**Background**

Many households cook on mains gas and replace a worn cooker with one that fits the same gap. They need a freestanding gas cooker with four burners under a lid, an oven below and a storage drawer at the foot. It is used daily, amid grease and steam, and is washed down wet. It sells at the cheap end of the market: cost ranks above extra features, but not above safety. Yearly volume is 60,000.

**Goals**

- Take four 220 mm pans at once, and a small pot with a 90 mm base on any burner.
- One burner gives at least 2.5 kW; one turns down to 0.3 kW or less.
- Hob burners light without matches. The oven may be lit by hand.
- Half a litre boiled over stays on the hob.
- The oven holds at least 45 litres and reaches 250 °C. The cook can read its temperature and see the food with the door shut.
- Oven gas shuts off if the flame dies.
- A shelf slides out 200 mm with an 8 kg dish and stays in place.
- The drawer carries 5 kg, pulls out at least 250 mm to a stop, and can be taken out.
- The lid stays up by itself.

**Constraints**

- Width 600 ±5 mm, in line with kitchen units. Height 850 mm with the lid shut, adjustable by ±10 mm.
- Depth at most 700 mm over the handle, gas connection and opened lid.
- Mass at most 50 kg, for two people to carry.
- Each side of the hob carries 20 kg.
- The open oven door serves as a rest for dishes. With 22.5 kg on its middle, nothing bends and the cooker does not tip.
- The door shuts tight, yet opens with less than 20 N.
- Handle and knobs stay comfortable to the bare hand during baking.
- Natural gas at 20 mbar; G1/2 male connection at the back with at least 10 mm of free thread. Supply 230 V, earthed.

## Design

**What the kitchen and the cook fix**

The gap fixes 600 by 850 mm, and the 50 kg limit rules out heavy sections. The hardest load is 22.5 kg on the open door: 221 N about 0.2 m from the hinge, or about 45 N m. It strains the hinges and tries to tip the cooker. The others are 200 N on each side of the hob, 80 N on a drawn-out shelf and 50 N in the drawer.

**Stacking it in 850 mm**

From the top come the lid, the hob at 823 mm, a 121 mm control panel, a 430 mm door and a 214 mm drawer front. The oven is 430 wide, 290 high above its floor and 420 deep: 52 litres. A wider oven would be welcome, but the door hinges need its sides. The oven's front lap ends 229.7 mm from the centre and the side panel's flange starts at 280. The 49 mm hinge bracket just fits between.

Burnt gas leaves through two sloping 60 x 20 mm flues at the back of the hob. An outlet in the rear wall would be shorter, but would blow at the kitchen wall.

**Skins that carry the load**

A frame of 20 x 20 x 1.5 mm tube would need about 7.5 m at 0.87 kg/m. That adds 6.5 kg and takes an estimated 45 kg past the limit. Instead, 0.7 mm side panels, flanged all round, are screwed to a 1 mm front frame and a 0.8 mm galvanised rear wall. Two 2 mm base rails take the feet, guide the drawer and support the back of the oven. Two crossbars carry the burners.

The lid is a 0.7 mm steel pressing of about 2.2 kg. A 4 mm glass lid would weigh 3.4 kg and could shatter over a lit burner. It opens to 93 degrees, so its weight lies behind the pivot.

**Four flames and a true simmer**

At 20 mbar, gas leaves a jet at about 74 m/s. A 1.28 mm bore gives 1.29 mm² x 74 m/s x 0.9 x 37 MJ/m³ = 3.2 kW. Bores of 1.01 and 0.58 mm give 2.0 and 0.65 kW.

The taps' low-flame bore is 0.6 mm. On the small burner that would still pass about 73% of full gas, or 0.5 kW, so its tap has a 0.35 mm bore and turns down to about 0.22 kW.

Each hob jet sits in a die-cast aluminium cup and blows up the venturi of a loose crown. Air enters through a 2.5 mm gap under the crown, from above the hob. Every crown size has its own rib pattern, so it seats only on a burner of its own size.

**Keeping spills and pans on top**

The hob is one 0.8 mm enamelled pressing with a well. The burner holes stand on mounds 5.2 mm above its floor. About 0.177 m² of free floor x 5.2 mm holds 0.9 litre before any hole is reached.

Burners are 278 mm apart across and 250 mm front to back. Pan supports are enamelled cast iron. The worst section is in the bar that crosses between their two burners, about 7 x 10.5 mm. With all 200 N on its middle, 133 mm from the side bar at either end, it bears 13,300 N mm: about 100 MPa, two thirds of what plain grey iron bears.

**An oven without a thermostat**

A thermostat would hold the heat by itself, but it is a costly part in a cheap cooker. I use a tap with flame failure, six marked settings and a dial thermometer in the door. Full flame must then be safe for hours. At 2.0 kW I estimate that the oven settles near 280 °C. The seal and lamp are rated for 300 °C, too close for an estimate; outside the seal, the door's cushion strips bear 260 and its buffers 250. All four must be measured after hours at full flame; if one runs too hot, the oven needs a smaller jet.

The burner is a 22 mm stainless tube with two rows of flame holes. It is fixed at the front and slips on its jet holder at the back. At 450 °C its 388 mm grow by about 1.8 mm, and it has 2 mm.

**Hinging a door that people lean on**

The arms are 3 mm S355, 16 mm deep. The 45 N m load and about 12 N m of door weight give each arm 28.5 N m; over 128 mm³ that is about 223 MPa of 355.

Springs hooked to the base rails pull the door onto its seal with about 5.2 N m. At the handle, 382 mm above the pivot, that takes 14 N. Open, the door's 12 N m outweighs the springs' 8.7. Let go, the door can arrive with an estimated 2.4 J, so two silicone buffers catch the inner pane.

**Shelf and drawer without bought slides**

The shelf rides on wire runners in pairs; the upper wire keeps it from tipping. Steps in its side wires stop it at 225 mm until it is lifted. A plain baking tray would slide off its runners at a careless pull. Two catches folded down from its rim meet the runners' front legs at 150 mm, with the tray's middle still 32 mm behind them, until it is lifted. But the tray also goes in back to front. They then stop it only at 198 mm, with its middle 15 mm past the legs, and it tips by almost 5 degrees before the upper wires hold it: hot fat could spill. A second pair, mirrored about the tray's middle, must stop it at 150 mm that way round too. The drawer slides on two plastic skids in front and two glides at the back, which embrace the base rails. Telescopic slides would run more smoothly, but add two bought assemblies for 5 kg.

**Making 60,000 a year**

- Hob, lid, panel, drawer front, tray and caps are drawn and trimmed; the first four are then pierced, and the tray's two catches folded down. This asks for round corners, and for sloping walls in wells and recesses.
- Body and oven sheets are blanked from coil and, all but the rear wall and its cover, folded, with corner reliefs and laps for spot welds. Sheet that meets food or flame is enamelled, so its holes are pierced larger.
- Cups and crowns are die-cast in aluminium, lid hinges in zinc, with draft and slots open along the pull.
- Pan supports are sand cast, with a flat parting.
- Bent tubes and wires keep to one radius each.
- Knobs and handle are moulded in glass-filled PBT.

**What is bought**

Taps, jets, olive nuts, thermocouple, spark generator, electrodes, switches, lamp, thermometer, glass, seal, insulation, feet, fasteners, and the chain and wall hook in the box are bought, and their makers' threads and holes are used.

**Putting it together**

1. Weld frame, oven and flues; enamel them; add hinge brackets, wool and lamp.
2. Fit the oven burner, thermocouple, heat shield and skids, then sides, rails, feet, oven floor and shelf guides.
3. Clamp the taps to the manifold, mount it, and add pipes, crossbars, cups, jets and electrodes.
4. Fit panel, knobs and seal; hang the door and hook its springs; slide in the drawer.
5. Close the back, then add hob, lid, crowns, caps and pan supports.

**Check against the brief**

- Width: met; 600 mm, and 602 over the lid's buffer heads.
- Height: met; 853 mm as set, adjustable from 838 to 863.
- Depth: met; 623 mm, and 632 with the lid open.
- Mass: about 45 kg by estimate; to be weighed.
- Four 220 mm pans: met, with 30 mm between front and rear. 90 mm pot: met; the fingertips are 29 mm from the burner's centre.
- Burner powers: met by calculation, 3.2 and 0.22 kW. Spark lighting: to be tested; the gap is 4.5 mm.
- Spill: met, 0.9 litre. Hob load: met by calculation in the pan supports, 100 MPa; to be tested in the hob's 0.8 mm floor, on which their feet stand beside the crossbars.
- Oven volume: met, 52 litres. 250 °C: to be tested. Thermometer, lamp and window: met.
- Flame failure: fitted; shut-off to be tested.
- Shelf: travel met, 225 mm. Strength missed with all 80 N at its front edge: 40 N x 230 mm on each side wire's 27 mm³ is up to 340 MPa, in steel that yields at 235 when cold, and at less in a hot oven. I estimate a tilt of at least 6 degrees, and the runners' rear hooks can then also rise in their slots until they no longer hold. The shelf's back, 145 mm behind the front legs, also presses each upper runner up with 63 N: up to 460 MPa in a 5 mm wire that spans 379 mm. Side wires and runners must be thicker, sized for the steel's hot yield and against the tilt, with room for shelf and tray to slide between the guides and to be lifted out, and the guides' hooks locked in their slots. The tilt that is left is to be tested. A dish on the shelf's middle is to be tested.
- Drawer: travel met, 305 mm, and it lifts out; the 5 kg load is to be tested.
- Lid: met, 3 degrees past upright.
- Door strength: met by calculation in the arms, 223 of 355 MPa; to be tested in the brackets, the door's sheet and the screws. Tipping: about the front feet, load and door give 67 N m against an estimated 86; to be tested.
- Door force: 14 N by calculation; to be tested with the seal.
- Handle and knob temperature: to be tested.
- Daily use, grease, steam and wet washing: not shown; wear, rust at cut edges, and water reaching live parts past buttons, knobs and hob vents are to be tested.
- Gas connection: met, 12 mm of free thread, 10.7 of it at full depth. 230 V with earth: met.
- Cost: not costed; parts, tools and labour must be priced before release.

A child on the door's outer edge can still tip the cooker, so the rear wall has holes for a chain. The chain and a wall hook come in the box with each cooker, for the fitter to fix; the wall's sheet must be tested for the pull before release. Safety is still missed at two weak spots, which can't stay as they are. The flues end under the lid, which must be up while the oven burns, and nothing enforces that. A switch under the lid must break the oven thermocouple's circuit when it shuts, so that the gas goes off. Its place away from spills and heat, the part of the lid that presses it, and a contact that passes the thermocouple's few millivolts have to be worked out. Hob burners have no flame failure device. Each needs a thermocouple and a flame failure tap with its present low flame, which costs more. The lid can also be shut on them while they burn, so its switch must break their thermocouples' circuits too. Where the tip stands in the lowest flame, which burns under the cap's 4 mm lip, and how it comes up through crossbar and hob have to be worked out; whether 0.22 kW keeps the small burner's thermocouple hot is to be tested.

The model that follows has neither of these two changes yet, nor the shelf's, nor the tray's second pair of catches. All four hold up its release, because each guards against injury.

design.py (build123d, millimetres) builds the pieces and their assembly, and ends with product, the parts list, where each made piece names the folder of its shop programs. Part 1 of 3:

FILE: design.py
"""Freestanding gas cooker: four burners under a lid, a gas oven and a drawer."""
from math import cos, pi, radians, sin, tan

from build123d import *


# Sheet gauges and screw holes
THIN, SKIN, HOB_T, REAR_T, PLATE = 0.6, 0.7, 0.8, 0.8, 1.0
CLEAR, SETTING, PILOT, DRAWN, COLLAR, RIVET_HOLE = 4.5, 5.5, 3.2, 3.5, 0.9, 4.1  # for 4.2 tapping screws and 4 mm rivets
COLLAR_WALL = 0.48  # of the sheet's thickness, round a drawn hole
ENAMEL_ROOM = 0.3  # by which the coat narrows a hole
LOOSE, THICK_PILOT = 5.2, 3.6  # a screw's clearance in enamelled sheet, and its pilot in 2 mm or more

# Body
WIDTH, DEPTH, BASE_Z, TOP_Z = 600, 560, 31, 803
FRAME_Y, FLANGE, LAP = 35, 20, 14
SIDE_Y0, SIDE_Y1 = FRAME_Y + PLATE, DEPTH - HOB_T - REAR_T
MID_Y, SEAM_X = (SIDE_Y0 + SIDE_Y1) / 2, WIDTH / 2 - 11
RAIL_T, RAIL_X, RAIL_Z, FOOT_X, FOOT_PITCH = 2, 221, 196, 273, 488
RAIL_HOLE, RAIL_HOLES, RAIL_HOLE_PITCH = 90, 4, 110  # they lighten the rails' webs
FOOT_BASE, FOOT_STUD, FOOT_LEAD = 13, 40, 1.25
LOUVRE, LOUVRE_ROWS, LOUVRE_PITCH = (80, 12, 5), (215, 240, 660, 685), 110
HATCH, HATCH_AT, HATCH_LAP = (296, 320), (-118, 440), 12  # service opening in the rear wall
CHAIN_X, CHAIN_ZS, CHAIN_HOLE = 265, (600, 620), 8  # for the shackle of the fitter's stability chain

# Hob
HOB_W, HOB_Z, NOSE_Z, NOSE_Y = 596, 823, 815, 35
BAR_Z, BAR_W, BAR_H = TOP_Z + PLATE, 86, 20
WELL_W, WELL_D, WELL_Y, WELL_Z = 570, 472, 275, BAR_Z + HOB_T  # the well lies on the crossbars
MOUND_D, MOUND_TOP, MOUND_Z = 180, 126, 810
BURNER_X, BURNER_YS = 139, (150, 400)
VENT, OUTLET, VENT_Y, VENT_PITCH = (56, 12), (62.5, 26), 534, 70  # the casing's vents, and the flues' outlets beside them
CUP_D, CUP_H, CUP_FLOOR, CUP_PORT, CUP_EARS = 44, 8, -18, -44, 60
LUG_R, LUG_W, LUG_H = 23.6, 5, 3  # the lugs that key a cup in its crossbar
CUP_FLANGE, CUP_HOLE = MOUND_Z - HOB_T - BAR_Z, CUP_D + 0.6
AIR_GAP, VENTURI_L, CROWN_KEY, CROWN_RIB = 2.5, 15, 2.5, 2.8
RIB_ANGLES = {"Large": (0, 105, 255), "Medium": (0, 120, 240), "Small": (0, 135, 225)}  # a crown seats only in a cup of its own size
CROWN_H, PORT_W, CAP_T, CAP_LIP = 11, 1.6, 2, 4
SIZES = {"Large": (100, 42, 4.5, 14), "Medium": (75, 30, 4.5, 12), "Small": (55, 18, 3, 8)}  # cap diameter, flame ports, their height, throat
BURNERS = [(-BURNER_X, BURNER_YS[0], "Medium"), (-BURNER_X, BURNER_YS[1], "Medium"), (BURNER_X, BURNER_YS[1], "Small"), (BURNER_X, BURNER_YS[0], "Large")]
JETS = {"Large": 1.28, "Medium": 1.01, "Small": 0.58, "Oven": 1.01}  # 3.2, 2.0, 0.7 and 2.0 kW on natural gas
SPARK_GAP, SPARK_WIRE, SPARK_ANGLE, SPARK_HOLE = 4.5, 1.5, 210, 7  # the gap is to the bare crown
GRATE_W, GRATE_D, GRATE_Z, GRATE_BAR, GRATE_LOW, FINGER_H, FINGER_TIP = 274, 456, 827.5, 8, 9, 8.5, 32
STUB_Y, STUB_TIP = 80, 92  # short fingers, before and behind each burner
GRATE_FEET, PAD_H = (236, BURNER_YS[1] - BURNER_YS[0] + 2 * STUB_Y), 2  # under the short fingers at the corners

# Lid, about its pivot, shut
PIVOT_Y, PIVOT_Z, LID_OPEN, LID_PIN = 551, 843, 93, 4
LID_L, LID_H, LID_TOP, LID_BACK = 565, 26, 10, 9
RIB_X, RIB_L, RIB_W, RIB_H, RIB_Y = 234, 500, 13, 3, -255
POST_X, POST_W, POST_SLOT, POST_TOE, POST_FOOT, NOTCH_W, NOTCH_Z = 278, 15, 7, 23, 5, 20, 7.5
LEAF_T, LEAF_W, LEAF_TAIL, LEAF_CRANK, LEAF_RIVETS = 5, 12, 13, (-13, -21), (-27, -55)
LEAF_PLAY, LID_PLAY, POST_PLATE = 0.6, 0.3, 2
BUFFER_Y, BUFFER_D = -491, 18

# Control panel
PANEL_Z0, PANEL_Z1, KNOB_Z, BUTTON_X, BUTTON_HOLE = 681, 802, 727, 260, 16.1 + ENAMEL_ROOM
KNOB_XS = (-197, -132, 132, 197, 0)  # in the order of the burners, then the oven
BEZEL_W, BEZEL_L, BEZEL_H, BEZEL_HOLE = 47, 50, 8, (14, 9)
BARB_X, BARB_W, BARB_Z = BEZEL_HOLE[0] / 2 - 0.2, BEZEL_HOLE[1] - 0.6, -SKIN - ENAMEL_ROOM
BARB, BARB_T, BARB_SPAN, BARB_WINDOW = 0.8, 1.4, 28, 2
KNOB_D, KNOB_Z0, KNOB_Z1, GRIP_W, GRIP_H = 37, 6, 22, 7, 6
HOB_TURN, OVEN_TURN, PUSH = 160, 200, 3
TAP_LOW, SIMMER_LOW = 0.6, 0.35  # low flame bores of the taps, and of the small burner's tap
TICK_R, HOB_TICKS, OVEN_TICKS = 31, (0, 90, HOB_TURN), (0, *range(90, OVEN_TURN + 1, 22))

# Gas circuit
SPINDLE_D, SPINDLE_FLAT, SPINDLE_OUT, CLIP_T, CLIP_L = 6, 4.6, 18, 0.4, 7  # standard 6 mm D spindle and its spring clip
MANIFOLD_D, MANIFOLD_Y, MANIFOLD_Z, MANIFOLD_X, MANIFOLD_R, TAP_HOLE = 16, 46, 704, 256, 32, 6.2
MANIFOLD_END, END_T, END_PLAY = -230, 2, 0.1  # the dead end, and the disc that is welded into it
BRACKET_X, BRACKET_T, CLAMP_PITCH, CLAMP_T, TAP_BACK = 165, 1.5, 28, 1.5, 76
PIPE_D, PIPE_WALL, PIPE_R, PIPE_IN, PIPE_BACK = 6, 0.75, 20, 15, 515
PORT_D, PORT_THREAD, PORT_DEPTH, SEAT_D, SEAT_ANGLE, SOCKET_D = 10, 8, 10, 8, 60, 6.1  # M10x1 olive port
SEAT_TOP = PORT_DEPTH + (PORT_D - 1 - SEAT_D) / 2 * tan(radians(31))
SEAT_TIP = SEAT_TOP + SEAT_D / 2 / tan(radians(SEAT_ANGLE / 2))
SEAT_END = SEAT_TIP - SOCKET_D / 2 / tan(radians(SEAT_ANGLE / 2))
JET_D, JET_PITCH, JET_CORE, JET_THREAD = 6, 0.75, 5.25, 6.5  # M6x0.75 jet seat
INLET_D, INLET_PITCH, INLET_L, INLET_ROOT, INLET_RELIEF = 20.955, 1.814, 23, 18, 3  # ISO 228 G1/2
INLET_AF, INLET_HEX, INLET_BORE, INLET_SOCKET, BRAZE_GAP = 24, 12, 12, 8, 0.15
INLET_PLATE, INLET_PLATE_T, INLET_SCREW_PITCH, HEX_PLAY = (42, 78), 3, 60, 0.4
TUBE_WALL, FLAT_L, FLAT_RUN = 1, 20, 1.2  # pressed tube ends are round again FLAT_RUN diameters on

# Oven
OVEN_W, OVEN_Z0, OVEN_Z1, OVEN_BACK, FLOOR_Z = 430, 289, 625, 456, 335
BURNER_D, BURNER_TIP, AIR_Y, AIR_D = 22, 60, 430, 12
FLAME_Y, FLAME_D, FLAME_PITCH, FLAME_HOLES, CROSS_LIGHT, PILOT_FLAME = 115, 2.5, 9, 25, (-45, 0, 45), 3.5
BURNER_Z, BURNER_GROWTH = OVEN_Z0 + BURNER_D / 2, 2
HOLDER_IN, HOLDER_OUT, HOLDER_SEAT, HOLDER_SPIGOT = 18, 12, 6, BURNER_D - 2.2
HOLDER_THREAD, HOLDER_ROOT, HOLDER_RELIEF = 16, 14.4, 2  # M16x1
FLUE, FLUE_R, FLUE_X, FLUE_Y, FLUE_TOP = (60, 20), 2, 1.5 * VENT_PITCH, 425, HOB_Z + 0.5
FLOOR_SLOT, FLOOR_SLOT_PITCH, FLOOR_SLOTS, AIR_SLOT, AIR_SLOT_YS = (75, 16), 90, 4, 36, ((99, 306), (338, 440))
LEG_X, LEG_W, LEG_KNEE, LEG_HEEL, LEG_FOOT = 213, 40, 235, 478, 20  # the legs that stand the cavity's back on the rails
SHIELD_W, SHIELD_Z, SHIELD_RIM = 404, 218, 35
LAMP_X, LAMP_Z, PROBE_X, PROBE_Y, WOOL = -150, 570, BURNER_D / 2 + 6, FLAME_Y + (FLAME_HOLES - 2) * FLAME_PITCH, 25
GUIDE_WIRE, GUIDE_YS, GUIDE_Z0, GUIDE_Z1, GUIDE_R, RUNNER_GAP = 4, (60, 430), 355, 540, 5, 19
GUIDE_X, GUIDE_SLOT = OVEN_W / 2 - GUIDE_R, (23, GUIDE_WIRE + ENAMEL_ROOM + 1.2)
RUNNER_ZS, RUNNER_X, RUNNER_WIRE, RUNNER_R = (380, 416, 466), 197, 5, 6
SHELF_W, SHELF_D, SHELF_Y, SHELF_R, SHELF_WIRE, SHELF_BAR, SHELF_BARS, SHELF_PITCH = 407, 376, 238, 9, 6.5, 3.5, 13, 27
SHELF_OUT, WELD_SINK = 225, 0.04  # to the step in its side wires; by which crossed wires sink into each other when welded
TRAY_W, TRAY_D, TRAY_H, TRAY_RIM = 414, 370, 24, 14
TRAY_OUT, CATCH_W, CATCH_H = 150, 12, 4  # to the catches on its rim
SEAL_W, SEAL_Z0, SEAL_Z1, SEAL_D, SEAL_WALL, SEAL_R, HOOK_X = 446, 322, 634, 8, 0.6, 20, 188

# Door
DOOR_W, DOOR_Z0, DOOR_Z1, GLASS, BOND = 598, 246, 676, 4, 1
WINDOW_W, WINDOW_Z0, WINDOW_Z1, DIAL_Z = 396, 346, 562, 570
HANDLE_L, HANDLE_H, HANDLE_Z, HANDLE_BOW, HANDLE_END, HANDLE_WEB, HANDLE_BOSS = 456, 33, 644, 42, 10, 13, 207
HANDLE_WALL, HANDLE_RIBS, HANDLE_RIB_PITCH = 3, 6, 70
DOOR_Y, CHANNEL_Y, CHANNEL_L = GLASS + BOND, 23.5, 388
PANE_W, PANE_H, PANE_Z, TAPE_X, TAPE_W, KEEPER_D, KEEPER_LIP = 490, 344, 478, 236, 16, 13, 5
PANE_CORNER, KEEPER_X, CUSHION_T, DIAL_CASE, DIAL_NECK = 20, 241, 1.4, 14, 8
KEEPER_Z = (PANE_W + PANE_H) / 2 - PANE_CORNER + (KEEPER_D + 1) / 2 / cos(pi / 4) - KEEPER_X  # beside the pane's clipped corner
HINGE_X, HINGE_Y, HINGE_Z, PIN_D, PIN_PLAY, DOOR_OPEN = 253, 16, 262, 8, 0.25, 90
ARM_T, ARM_W, ARM_BOSS, ARM_SCREW_ZS, TAIL_L, TAIL_ANGLE, TAIL_DROP, TOE_W, TOE_L = 3, 16, 10, (36, 96), 52, -30, 6, 14, 13
LOCK_R, LOCK_HOLE, DRIVER_HOLE, HINGE_SLOT = 32, 5.2, 10, (-39, 54)
EAR_T, EAR_R, EAR_GAP, HAT_W, HAT_D, HAT_SCREW_ZS, SLEEVE_L = 2, 9, 24, 49, 19, (68, 300), 10
EAR_X = HINGE_X + ARM_T + SLEEVE_L + 0.5 - EAR_GAP / 2
HAT_SCREW_X, DOOR_BUFFER_D, DOOR_BUFFER_H = HAT_W / 2 - 4.5, 12, 6
SPRING_D, SPRING_WIRE, SPRING_COILS, SPRING_FREE, SPRING_HOLE = 22, 2.2, 36, 116, 4
TAIL_Y, TAIL_Z = HINGE_Y + TAIL_L * cos(radians(TAIL_ANGLE)), HINGE_Z + TAIL_L * sin(radians(TAIL_ANGLE)) - TAIL_DROP
SPRING_X, SPRING_Z = HINGE_X + ARM_T / 2, BASE_Z + 11
SPRING_L = TAIL_Z - SPRING_Z

# Drawer
DRAWER_W, DRAWER_Z0, DRAWER_Z1, DRAWER_T, CREASE_Z = 596, 23, 237, 28, 100
RECESS_W, RECESS_TOP, RECESS_END, RECESS_LOW, RECESS_DEEP = 458, 209, 145, 136, 20
RECESS_SLOPE, RECESS_R, GRIP_L = 30, 3.5, 300
PAN_W, PAN_Z, PAN_TOP, PAN_BACK, PAN_PLAY, PAN_DROP = 400, 50, 200, 470, 2, 4
GLIDE_L, GLIDE_H, GLIDE_T, GLIDE_PITCH, GLIDE_JAW, GLIDE_WEB, GLIDE_PLAY = 30, 10, 15, 20, 3, 3, 1.6
GLIDE_Y, GLIDE_Z = PAN_BACK - 2 - GLIDE_L / 2, RAIL_Z - RAIL_T - GLIDE_PLAY - GLIDE_H / 2
SKID_X, SKID_H, SKID_Z = 178, 10.5, 39.5  # its height above its screws, and theirs
DRAWER_OUT, DRAWER_STOP = 305, (40, 12, PAN_DROP + 2.5)  # a louvre in the pan's floor

# Electrical parts on the rear wall
IGNITER, TERMINAL, FUSE, EARTH, CORD = (-232, 750), (-190, 420), (-250, 440), (-140, 420), (-190, 360)  # x and z
IGNITER_EARS, BLOCK_EARS, OUTLET_PITCH, POLE_PITCH, POLE_H = 35, 22, 18, 11, 9

# Screw places
FRAME_SCREW_ZS, RAIL_SCREW_PITCH, TAB_X, TAB_Z, TAB_H = (60, 360, 660, 770), 360, RAIL_X + 12, 168, 36
HOB_SCREW_X, HOB_SCREW_Z, PANEL_SCREW_X, PANEL_SCREW_Y, STILE_X = 230, TOP_Z + 7.5, 240, 20, 288
PANEL_EARTH_X, BAR_EARTH_X, FRAME_EARTH = -285, -240, (-260, 630)
BRACKET_FOOT, BRACKET_Z, FLOOR_SCREW_X, FLOOR_LIP = 12, 668, 120, 18

# Turns that point a piece's z along the product's axes, and the half turns that give a left-hand copy
FRONT, REAR, RIGHT, LEFT, DOWN = Rot(90, 0, 0), Rot(-90, 0, 0), Rot(0, 90, 0), Rot(0, -90, 0), Rot(180, 0, 0)
ACROSS, FLIP = Pos(0, 2 * MID_Y, 0) * Rot(0, 0, 180), Rot(0, 180, 0)
LOW, HIGH = (Align.CENTER, Align.CENTER, Align.MIN), (Align.CENTER, Align.CENTER, Align.MAX)
SIDES = (1, -1)

# Where pieces and their screws stand; a screw's head faces along its z
LID = Pos(0, PIVOT_Y, PIVOT_Z) * Rot(-LID_OPEN, 0, 0)
PANEL = Pos(0, 0, (PANEL_Z0 + PANEL_Z1) / 2) * FRONT
KNOBS = [Pos(x, 0, KNOB_Z) * FRONT for x in KNOB_XS]
BUTTONS = [Pos(s * BUTTON_X, 0, KNOB_Z) * FRONT for s in SIDES]
CUPS = [Pos(x, y, BAR_Z) for x, y, _ in BURNERS]
ELECTRODES = [cup * Rot(0, 0, SPARK_ANGLE) * Pos(SIZES[b[2]][0] / 2 - CAP_LIP + SPARK_GAP + SPARK_WIRE / 2, 0, 0) for cup, b in zip(CUPS, BURNERS)]
HINGES = [Pos(s * EAR_X, HINGE_Y, HINGE_Z) for s in SIDES]
CHANNELS = [Pos(0, 0, PANE_Z) * turn for turn in (Pos(), FLIP)]
HOLDER = Pos(0, OVEN_BACK, BURNER_Z) * FRONT
PROBE = Pos(PROBE_X, PROBE_Y, OVEN_Z0)
LAMP = Pos(LAMP_X, OVEN_BACK, LAMP_Z) * FRONT
INLET = Pos(MANIFOLD_X, SIDE_Y1, MANIFOLD_Z) * REAR
ON_WALL = {name: Pos(x, SIDE_Y1 + REAR_T, z) * FRONT for name, (x, z) in dict(hatch=HATCH_AT, terminal=TERMINAL, fuse=FUSE, earth=EARTH, cord=CORD).items()}
ON_WALL["igniter"] = Pos(IGNITER[0], SIDE_Y1, IGNITER[1]) * FRONT
DIAL = Pos(0, CHANNEL_Y + BOND, DIAL_Z) * FRONT
BEHIND = Pos(0, 0, -REAR_T) * DOWN
FEET = [Pos(s * FOOT_X, MID_Y + k * FOOT_PITCH / 2, BASE_Z - RAIL_T) for s in SIDES for k in SIDES]
HOOKS = [Pos(s * HOOK_X, FRAME_Y, z) * FRONT for s in SIDES for z in (SEAL_Z0, SEAL_Z1)]
FRAME_SCREWS = [Pos(s * SEAM_X, FRAME_Y, z) * FRONT for s in SIDES for z in FRAME_SCREW_ZS]
REAR_SCREWS = [ACROSS * place * Pos(0, 0, REAR_T - PLATE) for place in FRAME_SCREWS]
RAIL_SCREWS = [Pos(s * SEAM_X, MID_Y + k * RAIL_SCREW_PITCH / 2, BASE_Z - RAIL_T) * DOWN for s in SIDES for k in SIDES]
RUNNER_SCREWS = [Pos(s * TAB_X, FRAME_Y, TAB_Z) * FRONT for s in SIDES]
TAB_SCREWS = [ACROSS * place * Pos(0, 0, REAR_T - PLATE) for place in RUNNER_SCREWS]
BAR_SCREWS = [Pos(s * SEAM_X, y, BAR_Z) for s in SIDES for y in BURNER_YS]
CUP_SCREWS = [Pos(x, y + k * CUP_EARS / 2, MOUND_Z) for x, y, _ in BURNERS for k in SIDES]
HOB_SCREWS = [Pos(s * HOB_SCREW_X, DEPTH, HOB_SCREW_Z) * REAR for s in SIDES]
POST_SCREWS = [Pos(s * POST_X, PIVOT_Y - POST_TOE, HOB_Z + POST_FOOT) for s in SIDES]
PANEL_SCREWS = [Pos(s * PANEL_SCREW_X, PANEL_SCREW_Y, PANEL_Z0) * DOWN for s in SIDES] + [Pos(s * STILE_X, PANEL_SCREW_Y, PANEL_Z1) for s in SIDES]
EARTHS = {"wall": (ON_WALL["earth"] * BEHIND, REAR_T), "panel": (Pos(PANEL_EARTH_X, PANEL_SCREW_Y, PANEL_Z0) * DOWN, SKIN),  # studs, and the sheet that each clamps
          "frame": (Pos(FRAME_EARTH[0], FRAME_Y, FRAME_EARTH[1]) * FRONT, PLATE), "bar": (Pos(BAR_EARTH_X, BURNER_YS[1] - BAR_W / 2, BAR_Z - 12) * FRONT, PLATE)}
MANIFOLD_SCREWS = [Pos(s * BRACKET_X + BRACKET_FOOT, FRAME_Y, BRACKET_Z) * FRONT for s in SIDES]
FLOOR_SCREWS = [Pos(s * FLOOR_SCREW_X, OVEN_BACK - SKIN, FLOOR_Z + FLOOR_LIP / 2) * FRONT for s in SIDES]
BURNER_SCREW = Pos(0, BURNER_TIP + FLAT_L / 2, OVEN_Z0 + 2)
HANDLE_SCREWS = [Pos(s * HANDLE_BOSS, DOOR_Y + SKIN, HANDLE_Z) * REAR for s in SIDES]
KEEPERS = [Pos(s * KEEPER_X, CHANNEL_Y, PANE_Z + k * KEEPER_Z) * REAR for s in SIDES for k in SIDES]
GLIDES = [Pos(s * PAN_W / 2, GLIDE_Y, GLIDE_Z) * Rot(0, 0, s * 90) * FRONT for s in SIDES]
SKIDS = [Pos(s * SKID_X, SIDE_Y0, SKID_Z) * Rot(0, 0, 180) * FRONT for s in SIDES]
GLIDE_SCREWS, SKID_SCREWS = [[p * Pos(k * GLIDE_PITCH / 2, 0, -t) * DOWN for p in places for k in SIDES] for places, t in ((GLIDES, THIN), (SKIDS, PLATE))]
LEG_SCREWS = [Pos(s * (LEG_X - 3.5), LEG_HEEL + LEG_FOOT / 2, RAIL_Z - RAIL_T) * DOWN for s in SIDES]
SHIELD_SCREWS = [Pos(s * (LEG_X - LEG_W + 15), *yz) * turn for *yz, turn in ((FRAME_Y, SHIELD_Z + 12, FRONT), (OVEN_BACK + SKIN, SHIELD_Z + SHIELD_RIM - 8, REAR)) for s in SIDES]
INLET_SCREWS = [INLET * Pos(0, k * INLET_SCREW_PITCH / 2, REAR_T) for k in SIDES]
COVER_SCREWS = [ON_WALL["hatch"] * BEHIND * p for p in GridLocations(HATCH[0] - 2 * HATCH_LAP, HATCH[1] + HATCH_LAP, 2, 2)]

UNIT_SCREWS = [ON_WALL[name] * Pos(s * x, 0, 0) * BEHIND for name, x in (("igniter", IGNITER_EARS), ("terminal", BLOCK_EARS)) for s in SIDES]
ARM_SCREWS = [Pos(s * (HINGE_X + ARM_T), HINGE_Y, HINGE_Z + z) * Rot(0, s * 90, 0) for s in SIDES for z in ARM_SCREW_ZS]
HINGE_SCREWS = [Pos(s * (EAR_X + k * HAT_SCREW_X), FRAME_Y, HINGE_Z + z) * FRONT for s in SIDES for k, zs in ((1, HAT_SCREW_ZS), (-1, HAT_SCREW_ZS[:1])) for z in zs]
DOOR_BUFFERS = [Pos(s * (EAR_X - HAT_SCREW_X), FRAME_Y, HINGE_Z + HAT_SCREW_ZS[1]) * FRONT for s in SIDES]  # in each hinge bracket's fourth hole, behind the inner pane
LID_RIVETS = [Pos(s * HOB_W / 2, y, 0) * Rot(0, s * 90, 0) for s in SIDES for y in LEAF_RIVETS]
BUFFERS = [Pos(s * HOB_W / 2, BUFFER_Y, HOB_Z + BUFFER_D / 2 - PIVOT_Z) * Rot(0, s * 90, 0) for s in SIDES]

def fold(plane, path, t, start, end):
    """Sheet that lies to the left of path, bent at an inside radius of t, from start to end across the plane."""
    way = Vector(*map(abs, plane.z_dir))
    section = Plane(way * start, plane.x_dir, plane.z_dir)
    with BuildPart() as sheet:
        with BuildSketch(section):
            with BuildLine():
                Polyline(*path)
                offset(amount=t, kind=Kind.INTERSECTION, side=Side.LEFT)
            make_face()
        extrude(amount=end - start, dir=way)
        for a, b, c in zip(path, path[1:], path[2:]):
            near, far = sheet.edges().filter_by(Axis((0, 0, 0), way)).sort_by_distance(section.from_local_coords(b))[:2]
            inner, outer = (far, near) if (Vector(b) - a).cross(Vector(c) - b).Z > 0 else (near, far)
            fillet(outer, 2 * t)
            fillet(sheet.edges().sort_by_distance(inner.center())[0], t)
    return sheet.part


def flanged(w, h, t, rim, open_side=False):
    """A w x h panel on z = 0 with its edges folded up; open_side leaves the edge at -y flat."""
    x, y, relief = w / 2, h / 2, 2 * t + 0.3
    with BuildPart() as panel:
        add(fold(Plane.XZ, [(-x, rim), (-x, 0), (x, 0), (x, rim)], t, -y + relief * (not open_side), y - relief))
        add(fold(Plane.YZ, [(-y, rim), (-y, 0), (y, 0), (y, rim)][open_side:], t, relief - x, x - relief))
    return panel.part


def bent(path, d, r, wall=0):
    """Wire or tube along the corners of path, bent at radius r."""
    with BuildPart() as stock:
        with BuildLine():
            FilletPolyline(*path, radius=r - 0.001)  # two bends may meet without a straight
        with BuildSketch(Plane(path[0], z_dir=Vector(path[1]) - path[0])):
            Circle(d / 2)
            if wall:
                Circle(d / 2 - wall, mode=Mode.SUBTRACT)
        sweep()
    return stock.part


def turned(*profile):
    """The solid that (radius, z) corners sweep round z."""
    with BuildPart() as part:
        with BuildSketch(Plane.XZ):
            Polygon(*profile, align=None)
        revolve()
    return part.part


def drill(places, d, reach=5):
    with Locations(*places):
        Cylinder(d / 2, 2 * reach, mode=Mode.SUBTRACT)


def drawn_holes(places, t, under):
    """Pilot holes with a collar, for tapping screws whose heads stand so far above a sheet of t."""
    with Locations(*[place * Pos(0, 0, -under - t) for place in places]):
        Cylinder(DRAWN / 2 + COLLAR_WALL * t, COLLAR, align=HIGH)
    drill(places, DRAWN)


def block(x0, x1, y0, y1, z0, z1, mode=Mode.ADD):
    with Locations((x0, y0, z0)):
        Box(x1 - x0, y1 - y0, z1 - z0, align=Align.MIN, mode=mode)


def hexagon(af, z0, z1, bore=0):
    with BuildPart() as part:
        with BuildSketch(Plane.XY.offset(z0)):
            RegularPolygon(af / 2, 6, major_radius=False)
            if bore:
                Circle(bore / 2, mode=Mode.SUBTRACT)
        extrude(amount=z1 - z0)
    return part.part


def shell(form, t):
    """A pressing: the skin of form, open on its underside."""
    with BuildPart() as skin:
        add(form)
        offset(amount=-t, openings=skin.faces().sort_by(Axis.Z)[0])
    return skin.part


def pressed_end(d, shift):
    """The end of a burner tube, pressed shut; it is round at z = 0, and the flat lies at x = shift."""
    flat, wide = Plane.XY.offset(FLAT_RUN * d), pi * (d - TUBE_WALL) / 2 + TUBE_WALL
    with BuildPart() as end:
        for wall, mode in ((0, Mode.ADD), (TUBE_WALL, Mode.SUBTRACT)):
            with BuildSketch():
                SlotOverall(d - 2 * wall + 0.02, d - 2 * wall, rotation=90)
            with BuildSketch(flat), Locations((shift, 0)):
                SlotOverall(wide - 2 * wall, 2 * TUBE_WALL - 1.9 * wall, rotation=90)
            loft(mode=mode)
        with BuildSketch(flat), Locations((shift, 0)):
            SlotOverall(wide, 2 * TUBE_WALL, rotation=90)
        extrude(amount=FLAT_L)
    return end.part


def olive_port():
    """M10x1 port for a 6 mm tube, with its mouth on z = 0: a cone swages the olive, and the tube goes on into a socket."""
    r, socket = PORT_D / 2, SOCKET_D / 2
    return turned((0, 0), (r, 0), (r, -PORT_THREAD), (r - 0.5, -PORT_THREAD), (r - 0.5, -PORT_DEPTH), (SEAT_D / 2, -SEAT_TOP), (socket, -SEAT_END),
                  (socket, -PIPE_IN), (0, -PIPE_IN - socket * tan(radians(31))))


def louvres(places, size, t):
    """Hoods that rise along the z of their places from a sheet of t, open toward -y."""
    l, w, h = size
    with BuildPart(mode=Mode.PRIVATE) as hood:
        with BuildSketch(Plane.XZ.offset(w / 2)):
            Trapezoid(l, h, 45, align=(Align.CENTER, Align.MIN))
        with BuildSketch(Plane.XZ.offset(-w / 2)):
            Trapezoid(l, 0.01, 45, align=(Align.CENTER, Align.MIN))
        loft()
    with Locations(*places):
        add(Pos(0, 0, t) * hood.part)
        add(hood.part, mode=Mode.SUBTRACT)


# ---- Body

def make_side_panel():
    with BuildPart() as side:
        with Locations(Pos(WIDTH / 2, MID_Y, (BASE_Z + TOP_Z) / 2) * LEFT):
            add(flanged(TOP_Z - BASE_Z, SIDE_Y1 - SIDE_Y0, SKIN, FLANGE))
        for screws, under in ((FRAME_SCREWS + BAR_SCREWS, PLATE), (RAIL_SCREWS, RAIL_T)):
            drawn_holes([turn * p for p in screws for turn in (Pos(), ACROSS) if (turn * p).position.X > 0], SKIN, under)
    return side.part


def make_front_frame():
    top, stile, x = PANEL_Z0 + SKIN + PLATE, PANEL_Z1 - SKIN, PAN_W / 2
    with BuildPart() as frame:
        block(-HOB_W / 2, HOB_W / 2, FRAME_Y, SIDE_Y0, BASE_Z + 2.5, top - 2.5)
        add(fold(Plane.YZ, [(SIDE_Y0, top - 10), (SIDE_Y0, top), (PANEL_SCREW_Y - 10, top)], PLATE, PANEL_EARTH_X + 10, -PANEL_EARTH_X - 10))  # ledge for the control panel
        add(fold(Plane.YZ, [(FRAME_Y, BASE_Z + 10), (FRAME_Y, BASE_Z), (FRAME_Y + LAP, BASE_Z)], PLATE, -x, x))  # sill
        for s in SIDES:  # stiles that hold the control panel's top
            block(s * STILE_X - 10, s * STILE_X + 10, FRAME_Y, SIDE_Y0, top - 10, stile - 2.5)
            add(fold(Plane.YZ, [(SIDE_Y0, stile - 10), (SIDE_Y0, stile), (PANEL_SCREW_Y - 10, stile)], PLATE, s * STILE_X - 6, s * STILE_X + 6))
        with BuildSketch(Plane.XZ.offset(-FRAME_Y)):
            with Locations((0, FLOOR_Z - SKIN)):
                RectangleRounded(OVEN_W - 2, OVEN_Z1 - FLOOR_Z, 4, align=(Align.CENTER, Align.MIN))
            with Locations((0, PAN_Z - PAN_DROP)):
                RectangleRounded(PAN_W + 2 * PAN_PLAY + 2, RAIL_Z - PAN_Z, 2, align=(Align.CENTER, Align.MIN))
            with Locations((0, RAIL_Z - 1)):
                RectangleRounded(PAN_W + 2 * (GLIDE_T + PAN_PLAY + 2), 36, 3)  # passes the drawer's flanges and glides
            with Locations(*[(s * EAR_X, HINGE_Z + sum(HINGE_SLOT) / 2) for s in SIDES]):
                RectangleRounded(EAR_GAP + 2 * EAR_T + 2, HINGE_SLOT[1] - HINGE_SLOT[0], 1)
        extrude(amount=2, both=True, mode=Mode.SUBTRACT)
        drill(FRAME_SCREWS + RUNNER_SCREWS + HINGE_SCREWS + DOOR_BUFFERS + SKID_SCREWS + SHIELD_SCREWS[:2] + [EARTHS["frame"][0]], LOOSE)
        drill(MANIFOLD_SCREWS, SETTING)  # the spindles are set central in their bezels
        drill(HOOKS, PILOT)
        drawn_holes(PANEL_SCREWS, PLATE, SKIN)
    return frame.part


def louvre_places():
    return [Pos((k - 1) * LOUVRE_PITCH, SIDE_Y1, z) * REAR * Rot(0, 0, 180) for k in range(3) for z in LOUVRE_ROWS]


def rear_wall_flat():
    with BuildPart() as wall:
        with BuildSketch(Plane.XZ.offset(-SIDE_Y1)) as outline:
            with Locations((0, BASE_Z)):
                Rectangle(HOB_W, TOP_Z - 1 - BASE_Z, align=(Align.CENTER, Align.MIN))
                Rectangle(2 * HOB_SCREW_X + 40, HOB_SCREW_Z + 7 - BASE_Z, align=(Align.CENTER, Align.MIN))  # reaches up inside the hob's skirt
            fillet(outline.vertices(), 3)
            with Locations(HATCH_AT):
                RectangleRounded(*HATCH, 8, mode=Mode.SUBTRACT)
            with Locations(*[(CHAIN_X, z) for z in CHAIN_ZS]):
                Circle(CHAIN_HOLE / 2, mode=Mode.SUBTRACT)
        extrude(amount=-REAR_T)
        drill(REAR_SCREWS + TAB_SCREWS + UNIT_SCREWS[:2] + INLET_SCREWS, CLEAR)
        drill([INLET], 21.5)
    return wall.part


def make_rear_wall():
    with BuildPart() as wall:
        add(rear_wall_flat())
        drawn_holes(HOB_SCREWS + COVER_SCREWS, REAR_T, HOB_T)
        louvres(louvre_places(), LOUVRE, REAR_T)
    return wall.part


def make_service_cover():  # carries the mains terminal, and opens the way to the lamp's leads and the oven's union
    with BuildPart() as cover:
        with BuildSketch(Plane(ON_WALL["hatch"])):
            RectangleRounded(HATCH[0] + 2 * HATCH_LAP, HATCH[1] + 2 * HATCH_LAP, 5)
        extrude(amount=-REAR_T)
        with BuildSketch(Plane(ON_WALL["cord"])):  # hole with two flats for the cord's bush
            Circle(6)
            Rectangle(12, 10.8, mode=Mode.INTERSECT)
        extrude(amount=-REAR_T, mode=Mode.SUBTRACT)
        drill([ON_WALL["fuse"]], 12.2)
        drill(COVER_SCREWS + UNIT_SCREWS[2:] + [ON_WALL["earth"]], CLEAR)
    return cover.part


def make_base_rail():
    y0, y1, z, top = SIDE_Y0 + 4.5, SIDE_Y1 - 4.5, BASE_Z - RAIL_T, RAIL_Z - RAIL_T
    with BuildPart() as rail:
        add(fold(Plane.XZ, [(PAN_W / 2 + GLIDE_WEB + 1, top), (RAIL_X, top), (RAIL_X, z), (HOB_W / 2, z)], RAIL_T, y0, y1))
        add(fold(Plane.XY, [(TAB_X + 10, SIDE_Y1), (RAIL_X, SIDE_Y1), (RAIL_X, SIDE_Y0), (TAB_X + 10, SIDE_Y0)], RAIL_T, TAB_Z - TAB_H / 2, TAB_Z + TAB_H / 2))
        drill(RUNNER_SCREWS + TAB_SCREWS, THICK_PILOT)
        drill(RAIL_SCREWS + [LEG_SCREWS[0], ACROSS * LEG_SCREWS[1]], CLEAR)
        drill(FEET, 11)
        drill([Pos(RAIL_X, MID_Y, (z + top) / 2) * RIGHT * p for p in GridLocations(0, RAIL_HOLE_PITCH, 1, RAIL_HOLES)], RAIL_HOLE)
        for y in (TAIL_Y, 2 * MID_Y - TAIL_Y):  # lugs for the door spring, at both ends so that one rail serves both sides
            x = SPRING_X - RAIL_T / 2
            block(x - 20, x + 5, y - 13, y + 13, 0, BASE_Z, Mode.SUBTRACT)
            add(fold(Plane.XZ, [(x, SPRING_Z + 6), (x, z), (x + 10, z)], RAIL_T, y - 7, y + 7))
            drill([Pos(x, y, SPRING_Z) * RIGHT], SPRING_HOLE)
    return rail.part


def make_crossbar():
    y = BAR_W / 2
    with BuildPart() as bar:
        add(fold(Plane.YZ, [(y, -BAR_H), (y, 0), (-y, 0), (-y, -BAR_H)], PLATE, FLANGE + 2 - WIDTH / 2, WIDTH / 2 - FLANGE - 2))
        block(-SEAM_X - 7, SEAM_X + 7, 2.5 - y, y - 2.5, -PLATE, 0)
        with BuildSketch(), GridLocations(2 * BURNER_X, 0, 2, 1):
            Circle((CUP_D - 1) / 2)
            RectangleRounded(2 * LUG_R + 1, LUG_W + 0.4, 0.5)  # notches for the cup's lugs
        extrude(amount=-PLATE, mode=Mode.SUBTRACT)
        drawn_holes([Pos(s * BURNER_X, k * CUP_EARS / 2) for s in SIDES for k in SIDES], PLATE, 0)
        drill([Pos(s * SEAM_X, 0) for s in SIDES] + [Pos(0, -BURNER_YS[1], -BAR_Z) * EARTHS["bar"][0]], CLEAR)
        drill([Pos(0, -b[1], -BAR_Z) * place for b, place in zip(BURNERS[1:], ELECTRODES[1:])], 6.3)
    return bar.part


# ---- Hob and lid

def hob_form():
    with BuildPart() as form:
        with BuildSketch(Plane.XY.offset(TOP_Z)):
            RectangleRounded(HOB_W, DEPTH, 7, align=(Align.CENTER, Align.MIN))
        extrude(amount=HOB_Z - TOP_Z)
        with BuildSketch(Plane.YZ) as nose:
            Polygon((0, NOSE_Z), (NOSE_Y, HOB_Z), (DEPTH, HOB_Z), (DEPTH, HOB_Z + 10), (0, HOB_Z + 10), align=None)
            fillet(nose.vertices().sort_by_distance((NOSE_Y, HOB_Z))[0], 30)
        extrude(amount=WIDTH, both=True, mode=Mode.SUBTRACT)
        fillet([e for e in form.edges() if e.bounding_box().min.Z > NOSE_Z - 1 and e.length < HOB_W - 1], 5)
        with BuildSketch(Plane.XY.offset(HOB_Z)), Locations((0, WELL_Y + 3)):
            RectangleRounded(WELL_W, WELL_D, 38)
        extrude(amount=WELL_Z - HOB_Z, taper=25, mode=Mode.SUBTRACT)
        fillet(form.edges(Select.LAST).group_by(Axis.Z)[0] + form.edges(Select.LAST).group_by(Axis.Z)[-1], 4)
        with Locations(*[(x, y, WELL_Z) for x, y, _ in BURNERS]):
            Cone(MOUND_D / 2, MOUND_TOP / 2, MOUND_Z - WELL_Z, align=LOW)
        fillet(form.edges(Select.LAST).filter_by(GeomType.CIRCLE), 30)
    return form.part


def hob_vents():
    with BuildSketch() as vents, Locations((0, VENT_Y)):
        with GridLocations(VENT_PITCH, 0, 2, 1):
            SlotOverall(*VENT)
        with GridLocations(2 * FLUE_X, 0, 2, 1):  # the flues come up through these
            RectangleRounded(*OUTLET, FLUE_R)
    return vents.sketch


def make_hob_top():
    with BuildPart() as hob:
        add(shell(hob_form(), HOB_T))
        drill(CUPS, CUP_HOLE, 10)
        drill(ELECTRODES, SPARK_HOLE, 10)
        drill(CUP_SCREWS + HOB_SCREWS + POST_SCREWS, LOOSE, 8)
        extrude(Pos(0, 0, HOB_Z) * hob_vents(), -2, mode=Mode.SUBTRACT)
    return hob.part


def lid_form():
    with BuildPart() as form:
        with BuildSketch(Plane.XY.offset(LID_TOP)), Locations((0, LID_BACK - LID_L / 2)):
            RectangleRounded(HOB_W, LID_L, 10)
        extrude(amount=-LID_H)
        fillet(form.edges().group_by(Axis.Z)[-1], 4)
        with BuildSketch(Plane.XY.offset(LID_TOP)), Locations(*[(s * RIB_X, RIB_Y) for s in SIDES]):
            SlotOverall(RIB_L, RIB_W, rotation=90)
        extrude(amount=-RIB_H, taper=45, mode=Mode.SUBTRACT)
        fillet(form.edges(Select.LAST).group_by(Axis.Z)[0] + form.edges(Select.LAST).group_by(Axis.Z)[-1], 3)
    return form.part


def make_lid():
    with BuildPart() as lid:
        add(shell(lid_form(), SKIN))
        for s in SIDES:  # notches for the hinge posts
            block(s * POST_X - NOTCH_W / 2, s * POST_X + NOTCH_W / 2, 0, 2 * LID_BACK, -LID_H, NOTCH_Z, Mode.SUBTRACT)
        drill(LID_RIVETS + BUFFERS, RIVET_HOLE + ENAMEL_ROOM)
    return lid.part


def post_casting():
    h, r = PIVOT_Z - HOB_Z, LEAF_W / 2
    with BuildPart() as post:
        with BuildSketch(), Locations((0, -2)):
            RectangleRounded(POST_W, 17, 1.5)
        extrude(amount=h + r, taper=1)
        with BuildSketch(Plane.YZ):
            with Locations((-2, h + r)):
                RectangleRounded(17.4, 60, 7, align=(Align.CENTER, Align.MAX))
        extrude(amount=POST_W, both=True, mode=Mode.INTERSECT)
        with BuildSketch(), Locations((0, 1 - POST_TOE / 2 - 4)):
            RectangleRounded(POST_W - 2, POST_TOE + 6, 5)
        extrude(amount=POST_FOOT, taper=3)
        with BuildSketch(Plane.XY.offset(POST_FOOT)), Locations((0, -r - 0.6)):  # the leaf's tail stops on this pocket's front wall
            Rectangle(POST_SLOT, 20, align=(Align.CENTER, Align.MIN))
        extrude(amount=h + r, taper=-1.5, mode=Mode.SUBTRACT)
        with BuildSketch(Plane.XY.offset(h - r - 1)):
            Rectangle(POST_SLOT + 0.6, 30)
        extrude(amount=h, taper=-1.5, mode=Mode.SUBTRACT)
    return post.part


def make_lid_post():
    with BuildPart() as post:
        add(post_casting())
        drill([Pos(0, -POST_TOE)], CLEAR)
        drill([Pos(0, 0, PIVOT_Z - HOB_Z) * RIGHT], LID_PIN, POST_W)
    return post.part

def make_post_plate():  # spreads the post's pull under the hob
    with BuildPart() as plate:
        with BuildSketch():
            with Locations((0, 8)):
                RectangleRounded(26, 36, 3)
            Circle(CLEAR / 2, mode=Mode.SUBTRACT)
        extrude(amount=-POST_PLATE)
    return plate.part

def leaf_casting():
    x0, x1, end, (near, far) = HOB_W / 2 - SKIN, POST_X + POST_SLOT / 2 - LEAF_PLAY, LEAF_RIVETS[1] - 8, LEAF_CRANK
    with BuildPart() as leaf:
        with BuildSketch() as outline:
            Polygon((x0, end), (x0, near), (x1, near), (x1, LEAF_TAIL), (x1 - LEAF_T, LEAF_TAIL), (x1 - LEAF_T, far), (x0 - LEAF_T, far), (x0 - LEAF_T, end), align=None)
            fillet(outline.vertices(), 1)
        extrude(amount=LEAF_W / 2, both=True, taper=0.6)
    return leaf.part


def make_lid_leaf():
    with BuildPart() as leaf:
        add(leaf_casting())
        drill(LID_RIVETS, RIVET_HOLE, 2 * LEAF_T)
        drill([Pos(POST_X, 0, 0) * RIGHT], LID_PIN + LID_PLAY)
    return leaf.part


def cup_casting(size):
    r = CUP_D / 2
    with BuildPart() as cup:
        add(turned((0, CUP_PORT), (7.2, CUP_PORT), (7.8, CUP_FLOOR - 3), (14, CUP_FLOOR - 2.5), (r - 1, 0), (r, 0), (r - 0.3, CUP_H),
                   (r - 3, CUP_H), (r - 3.5, 0), (12, CUP_FLOOR), (0, CUP_FLOOR)))
        fillet(cup.edges().filter_by(GeomType.CIRCLE).filter_by_position(Axis.Z, CUP_FLOOR - 3, CUP_FLOOR), 1.5)
        with BuildSketch(Plane.XY.offset(CUP_H)), Locations(*[Rot(0, 0, a) * Pos(r - 1.5, 0) for a in RIB_ANGLES[size]]):  # notches for the crown's ribs
            Rectangle(6, CROWN_RIB + 0.8)
        extrude(amount=-CROWN_KEY, taper=3, mode=Mode.SUBTRACT)
        with BuildSketch(), GridLocations(2 * LUG_R - 4.5, 0, 2, 1):
            RectangleRounded(4.5, LUG_W, 0.6)
        extrude(amount=-LUG_H, taper=3)
        with Locations((0, 0, CUP_PORT)):  # cored leads for the drills
            Cone(4.2, 3.7, PORT_DEPTH, align=LOW, mode=Mode.SUBTRACT)
        with Locations((0, 0, CUP_FLOOR)):
            Cone(1.9, 2.4, 9.5, align=HIGH, mode=Mode.SUBTRACT)
        with BuildSketch() as flange:
            Circle(r + 2)
            SlotOverall(CUP_EARS + 11, 11, rotation=90)
            fillet(flange.vertices().filter_by_position(Axis.Y, -r - 2, r + 2).filter_by_position(Axis.X, -6, 6), 3)
            Rectangle(r + 2.25, 8, align=(Align.MIN, Align.CENTER))  # pad for the gate
        add(extrude(flange.sketch, CUP_FLANGE, taper=2, mode=Mode.PRIVATE) - Cylinder(r - 2, 20, mode=Mode.PRIVATE))
    return cup.part


def make_burner_cup(size):
    with BuildPart() as cup:
        add(cup_casting(size))
        drill([Pos(0, k * CUP_EARS / 2) for k in SIDES], CLEAR, 10)
        drill([Pos(0, 0, CUP_FLOOR)], JET_CORE, 15)
        drill([Pos(0, 0, CUP_FLOOR)], JET_D, JET_THREAD)
        add(Pos(0, 0, CUP_PORT) * DOWN * olive_port(), mode=Mode.SUBTRACT)
    return cup.part


def make_crown(size):
    """Three ribs key it in the cup's rim at z = 0 and let the primary air in; one port faces the electrode."""
    cap_d, ports, port_h, throat = SIZES[size]
    r, v, floor = cap_d / 2 - CAP_LIP, throat / 2, AIR_GAP + 2
    with BuildPart() as crown:
        add(turned((v + 2.4, -VENTURI_L), (v + 3.6, AIR_GAP), (r, AIR_GAP), (r - 0.4, CROWN_H), (r - 3.4, CROWN_H),
                   (r - 4, floor), (v + 1.6, floor), (v, -VENTURI_L)))
        fillet(crown.edges().filter_by(GeomType.CIRCLE).filter_by(lambda e: 0 < e.center().Z <= floor + 0.1 and e.radius < r - 1), 1)
        block(r - 2, r, -3.5, 3.5, AIR_GAP, 2 * AIR_GAP)  # pad for the gate
        for reach, low in ((CUP_D / 2, -CROWN_KEY), (CUP_D / 2 - 3.3, -CROWN_KEY - 2.5)):
            with BuildSketch(Plane.XY.offset(AIR_GAP)), Locations(*[Rot(0, 0, a) * Pos(v + 2, 0) for a in RIB_ANGLES[size]]):
                Rectangle(reach - v - 2, CROWN_RIB, align=(Align.MIN, Align.CENTER))
            extrude(amount=low - AIR_GAP, taper=3)
        with BuildSketch(Plane.XY.offset(CROWN_H - port_h)), PolarLocations(r - 2, ports, SPARK_ANGLE):
            Rectangle(6, PORT_W)
        extrude(amount=port_h, taper=-3, mode=Mode.SUBTRACT)
    return crown.part


def cap_form(size):
    r = SIZES[size][0] / 2
    with BuildPart() as form:
        with BuildSketch(Plane.XZ) as section:
            Polygon((0, -2), (r + 1.5, -2), (r - CAP_LIP + 1.5, CAP_T), (0, CAP_T), align=None)
            fillet(section.vertices().sort_by_distance((r, CAP_T))[0:2].sort_by(Axis.Y)[-1], 3 * CAP_T)
        revolve()
    return form.part


def make_cap(size):
    with BuildPart() as cap:
        add(shell(cap_form(size), CAP_T))
        Cylinder(SIZES[size][0] / 2, 10, mode=Mode.INTERSECT)
    return cap.part


def make_pan_support():
    """The mould parts on z = 0, under the fingers; the large corners are on the outer side, +x."""
    x, y, pitch = GRATE_W / 2 - GRATE_BAR / 2, GRATE_D / 2 - GRATE_BAR / 2, BURNER_YS[1] - BURNER_YS[0]
    ends = [((s * FINGER_TIP, k * pitch / 2), (s * (x - 1), k * pitch / 2)) for s in SIDES for k in SIDES]
    ends += [((0, k * (pitch / 2 + FINGER_TIP)), (0, k * (y - 1))) for k in SIDES] + [((0, FINGER_TIP - pitch / 2), (0, pitch / 2 - FINGER_TIP))]
    ends += [((s * STUB_TIP, k * pitch / 2 + j * STUB_Y), (s * (x - 3), k * pitch / 2 + j * STUB_Y)) for s in SIDES for k in SIDES for j in SIDES]
    with BuildSketch() as frame:
        for inset, mode in ((0, Mode.ADD), (GRATE_BAR, Mode.SUBTRACT)):
            with BuildSketch(mode=mode) as ring:
                Rectangle(GRATE_W - 2 * inset, GRATE_D - 2 * inset)
                fillet(ring.vertices().group_by(Axis.X)[-1], 34 - inset)
                fillet(ring.vertices().group_by(Axis.X)[0], 12 - inset)
        Rectangle(2 * x, GRATE_BAR)
    with BuildSketch() as fingers:
        for a, b in ends:
            SlotCenterPoint((Vector(a) + b) / 2, b, GRATE_BAR - 1)
    with BuildPart() as support:
        extrude(fingers.sketch, -GRATE_LOW + 0.5, taper=5)
        with Locations(*[(0, k * pitch / 2) for k in SIDES]):  # the fingers rise clear of the caps
            Cone(92, 54, GRATE_LOW, align=HIGH, mode=Mode.SUBTRACT)
        extrude(fingers.sketch, FINGER_H, taper=5)
        extrude(frame.sketch, -GRATE_LOW, taper=5)
        extrude(frame.sketch, 1.5, taper=20)
        with GridLocations(*GRATE_FEET, 2, 2):
            Cone(4, 5.5, GRATE_Z - WELL_Z - PAD_H, align=HIGH)
    return support.part


# ---- Control panel

def panel_form():
    with BuildPart() as form:
        with BuildSketch():
            RectangleRounded(WIDTH, PANEL_Z1 - PANEL_Z0, 6)
        extrude(amount=-SIDE_Y0)
        fillet(form.edges().group_by(Axis.Z)[-1], 4)
    return form.part


def panel_ticks():
    with BuildPart() as ticks:
        with BuildSketch():
            for x in KNOB_XS:
                with Locations(*[Pos(x, KNOB_Z - PANEL.position.Z) * Rot(0, 0, a) * Pos(0, TICK_R) for a in (HOB_TICKS if x else OVEN_TICKS)]):
                    Rectangle(1.5, 5)
        extrude(amount=-0.2)
    return ticks.part


def make_control_panel():
    local = PANEL.inverse()
    with BuildPart() as panel:
        add(shell(panel_form(), SKIN))
        block(-WIDTH, WIDTH, -100, 8 - (PANEL_Z1 - PANEL_Z0) / 2, -50, 1.5 - FRAME_Y, Mode.SUBTRACT)  # clears the frame
        with BuildSketch(), Locations(*[local * place for place in KNOBS]):
            RectangleRounded(*BEZEL_HOLE, 0.4)
        extrude(amount=-2, mode=Mode.SUBTRACT)
        drill([local * place for place in BUTTONS], BUTTON_HOLE)
        drill([local * place for place in (*PANEL_SCREWS, EARTHS["panel"][0])], LOOSE)
        add(panel_ticks(), mode=Mode.SUBTRACT)
    return panel.part


def make_bezel():
    x, inner = BARB_X, BARB_X - BARB_T
    with BuildPart() as bezel:
        with BuildSketch():
            RectangleRounded(BEZEL_W, BEZEL_L, 17)
        extrude(amount=1)
        extrude(bezel.faces().sort_by(Axis.Z)[-1], BEZEL_H - 1, taper=16)
        with BuildSketch(Plane.XY.offset(1.8)):
            RectangleRounded(BEZEL_W - 8.5, BEZEL_L - 8.5, 14)
        extrude(amount=BEZEL_H, taper=-2, mode=Mode.SUBTRACT)
        fillet(bezel.edges().group_by(Axis.Z)[-1], 0.7)
        with BuildSketch():  # three slots leave two springy bars in the floor
            RectangleRounded(2 * inner, BARB_SPAN, 1)
            with GridLocations(2 * x + BARB_WINDOW, 0, 2, 1):
                RectangleRounded(BARB_WINDOW, BARB_SPAN, 0.9)
        extrude(amount=2, mode=Mode.SUBTRACT)
        for s in SIDES:  # hooks on the bars
            with BuildSketch(Plane.XZ):
                Polygon(*[(s * u, v) for u, v in ((inner, 0), (x, 0), (x, BARB_Z), (x + BARB, BARB_Z), (x - 0.4, -3), (inner, -3))][::s], align=None)
            extrude(amount=BARB_W / 2, both=True)
    return bezel.part


def spindle_section(grow):
    """The standard 6 mm D spindle where the knob begins, grown all round."""
    with BuildSketch(Plane.XY.offset(KNOB_Z0)) as section:
        Circle(SPINDLE_D / 2 + grow)
        with Locations((SPINDLE_FLAT - SPINDLE_D / 2 + grow, 0)):
            Rectangle(SPINDLE_D, 2 * SPINDLE_D, align=(Align.MIN, Align.CENTER), mode=Mode.SUBTRACT)
    return section.sketch


def make_knob():
    top, hub = KNOB_Z1 + GRIP_H, 5.2
    with BuildPart() as knob:
        with BuildSketch(Plane.XY.offset(KNOB_Z0)):
            Circle(KNOB_D / 2)
        extrude(amount=KNOB_Z1 - KNOB_Z0, taper=5)
        fillet(knob.edges().group_by(Axis.Z)[-1], 2)
        with BuildSketch(Plane.XY.offset(KNOB_Z1)):
            SlotOverall(KNOB_D - 7, GRIP_W, rotation=90)
        extrude(amount=GRIP_H, taper=5)
        fillet(knob.edges().group_by(Axis.Z)[-1], 1.2)
        with BuildSketch(Plane.XY.offset(KNOB_Z0)):  # cored out round the hub
            Circle(KNOB_D / 2 - 2)
            Circle(hub, mode=Mode.SUBTRACT)
        extrude(amount=KNOB_Z1 - KNOB_Z0 - 2, taper=3, mode=Mode.SUBTRACT)
        extrude(spindle_section(CLIP_T), CLIP_L, mode=Mode.SUBTRACT)  # seat of the spring clip
        extrude(spindle_section(0.2), SPINDLE_OUT - KNOB_Z0, taper=0.6, mode=Mode.SUBTRACT)
        with BuildSketch(Plane.XY.offset(SPINDLE_OUT)):  # pockets core the grip
            Circle(1.4)
            with GridLocations(0, 2 * hub + 9, 1, 2):
                SlotOverall(7, 2.8, rotation=90)
        extrude(amount=top - 2 - SPINDLE_OUT, taper=1, mode=Mode.SUBTRACT)
        with BuildSketch(Plane.XY.offset(top)):  # pointer
            Polygon((-1.5, 4), (1.5, 4), (0, 12.5), align=None)
        extrude(amount=-0.4, mode=Mode.SUBTRACT)
    return knob.part


# ---- Gas circuit

MANIFOLD_PATH = [(MANIFOLD_END, MANIFOLD_Y, MANIFOLD_Z), (MANIFOLD_X, MANIFOLD_Y, MANIFOLD_Z), (MANIFOLD_X, SIDE_Y1 - INLET_HEX + INLET_SOCKET, MANIFOLD_Z)]


def make_manifold():
    with BuildPart() as manifold:
        add(bent(MANIFOLD_PATH, MANIFOLD_D, MANIFOLD_R, TUBE_WALL))
        drill([Pos(x, MANIFOLD_Y, MANIFOLD_Z + MANIFOLD_D / 2) for x in KNOB_XS], TAP_HOLE)
    return manifold.part


def make_manifold_plug():
    with BuildPart() as plug:
        Cylinder((MANIFOLD_D - END_PLAY) / 2 - TUBE_WALL, END_T, align=LOW)
    return plug.part


def make_manifold_bracket():
    z0 = BRACKET_Z - BRACKET_FOOT
    with BuildPart() as bracket:
        add(fold(Plane.XY, [(0, MANIFOLD_Y + 12), (0, SIDE_Y0), (BRACKET_FOOT + 10, SIDE_Y0)], BRACKET_T, z0, z0 + 23))
        block(0, BRACKET_T, SIDE_Y0 + 3.5, MANIFOLD_Y + 12, z0, MANIFOLD_Z - 5.5)
        drill([Pos(0, MANIFOLD_Y, MANIFOLD_Z) * RIGHT], MANIFOLD_D)
        drill([Pos(-BRACKET_X, 0, 0) * MANIFOLD_SCREWS[0]], PILOT)
    return bracket.part


def make_inlet_nipple():  # G1/2 male with a flat face for the hose's gasket
    r, root = INLET_D / 2, INLET_ROOT / 2
    with BuildPart() as nipple:
        add(hexagon(INLET_AF, -INLET_HEX, 0))
        add(turned((0, 0), (root, 0), (root, INLET_RELIEF), (r, INLET_RELIEF), (r, INLET_L - r + root), (root, INLET_L), (0, INLET_L)))
        drill([Pos()], INLET_BORE, 30)
        drill([Pos(0, 0, -INLET_HEX)], MANIFOLD_D + BRAZE_GAP, INLET_SOCKET)
    return nipple.part


def make_inlet_plate():  # holds the nipple's hexagon against the fitter's spanner
    with BuildPart() as plate:
        with BuildSketch():
            RectangleRounded(*INLET_PLATE, 5)
            with BuildSketch(mode=Mode.SUBTRACT) as socket:
                RegularPolygon((INLET_AF + HEX_PLAY) / 2, 6, major_radius=False)
                fillet(socket.vertices(), 1)
            with GridLocations(0, INLET_SCREW_PITCH, 1, 2):
                Circle(CLEAR / 2, mode=Mode.SUBTRACT)
        extrude(amount=-INLET_PLATE_T)
    return plate.part
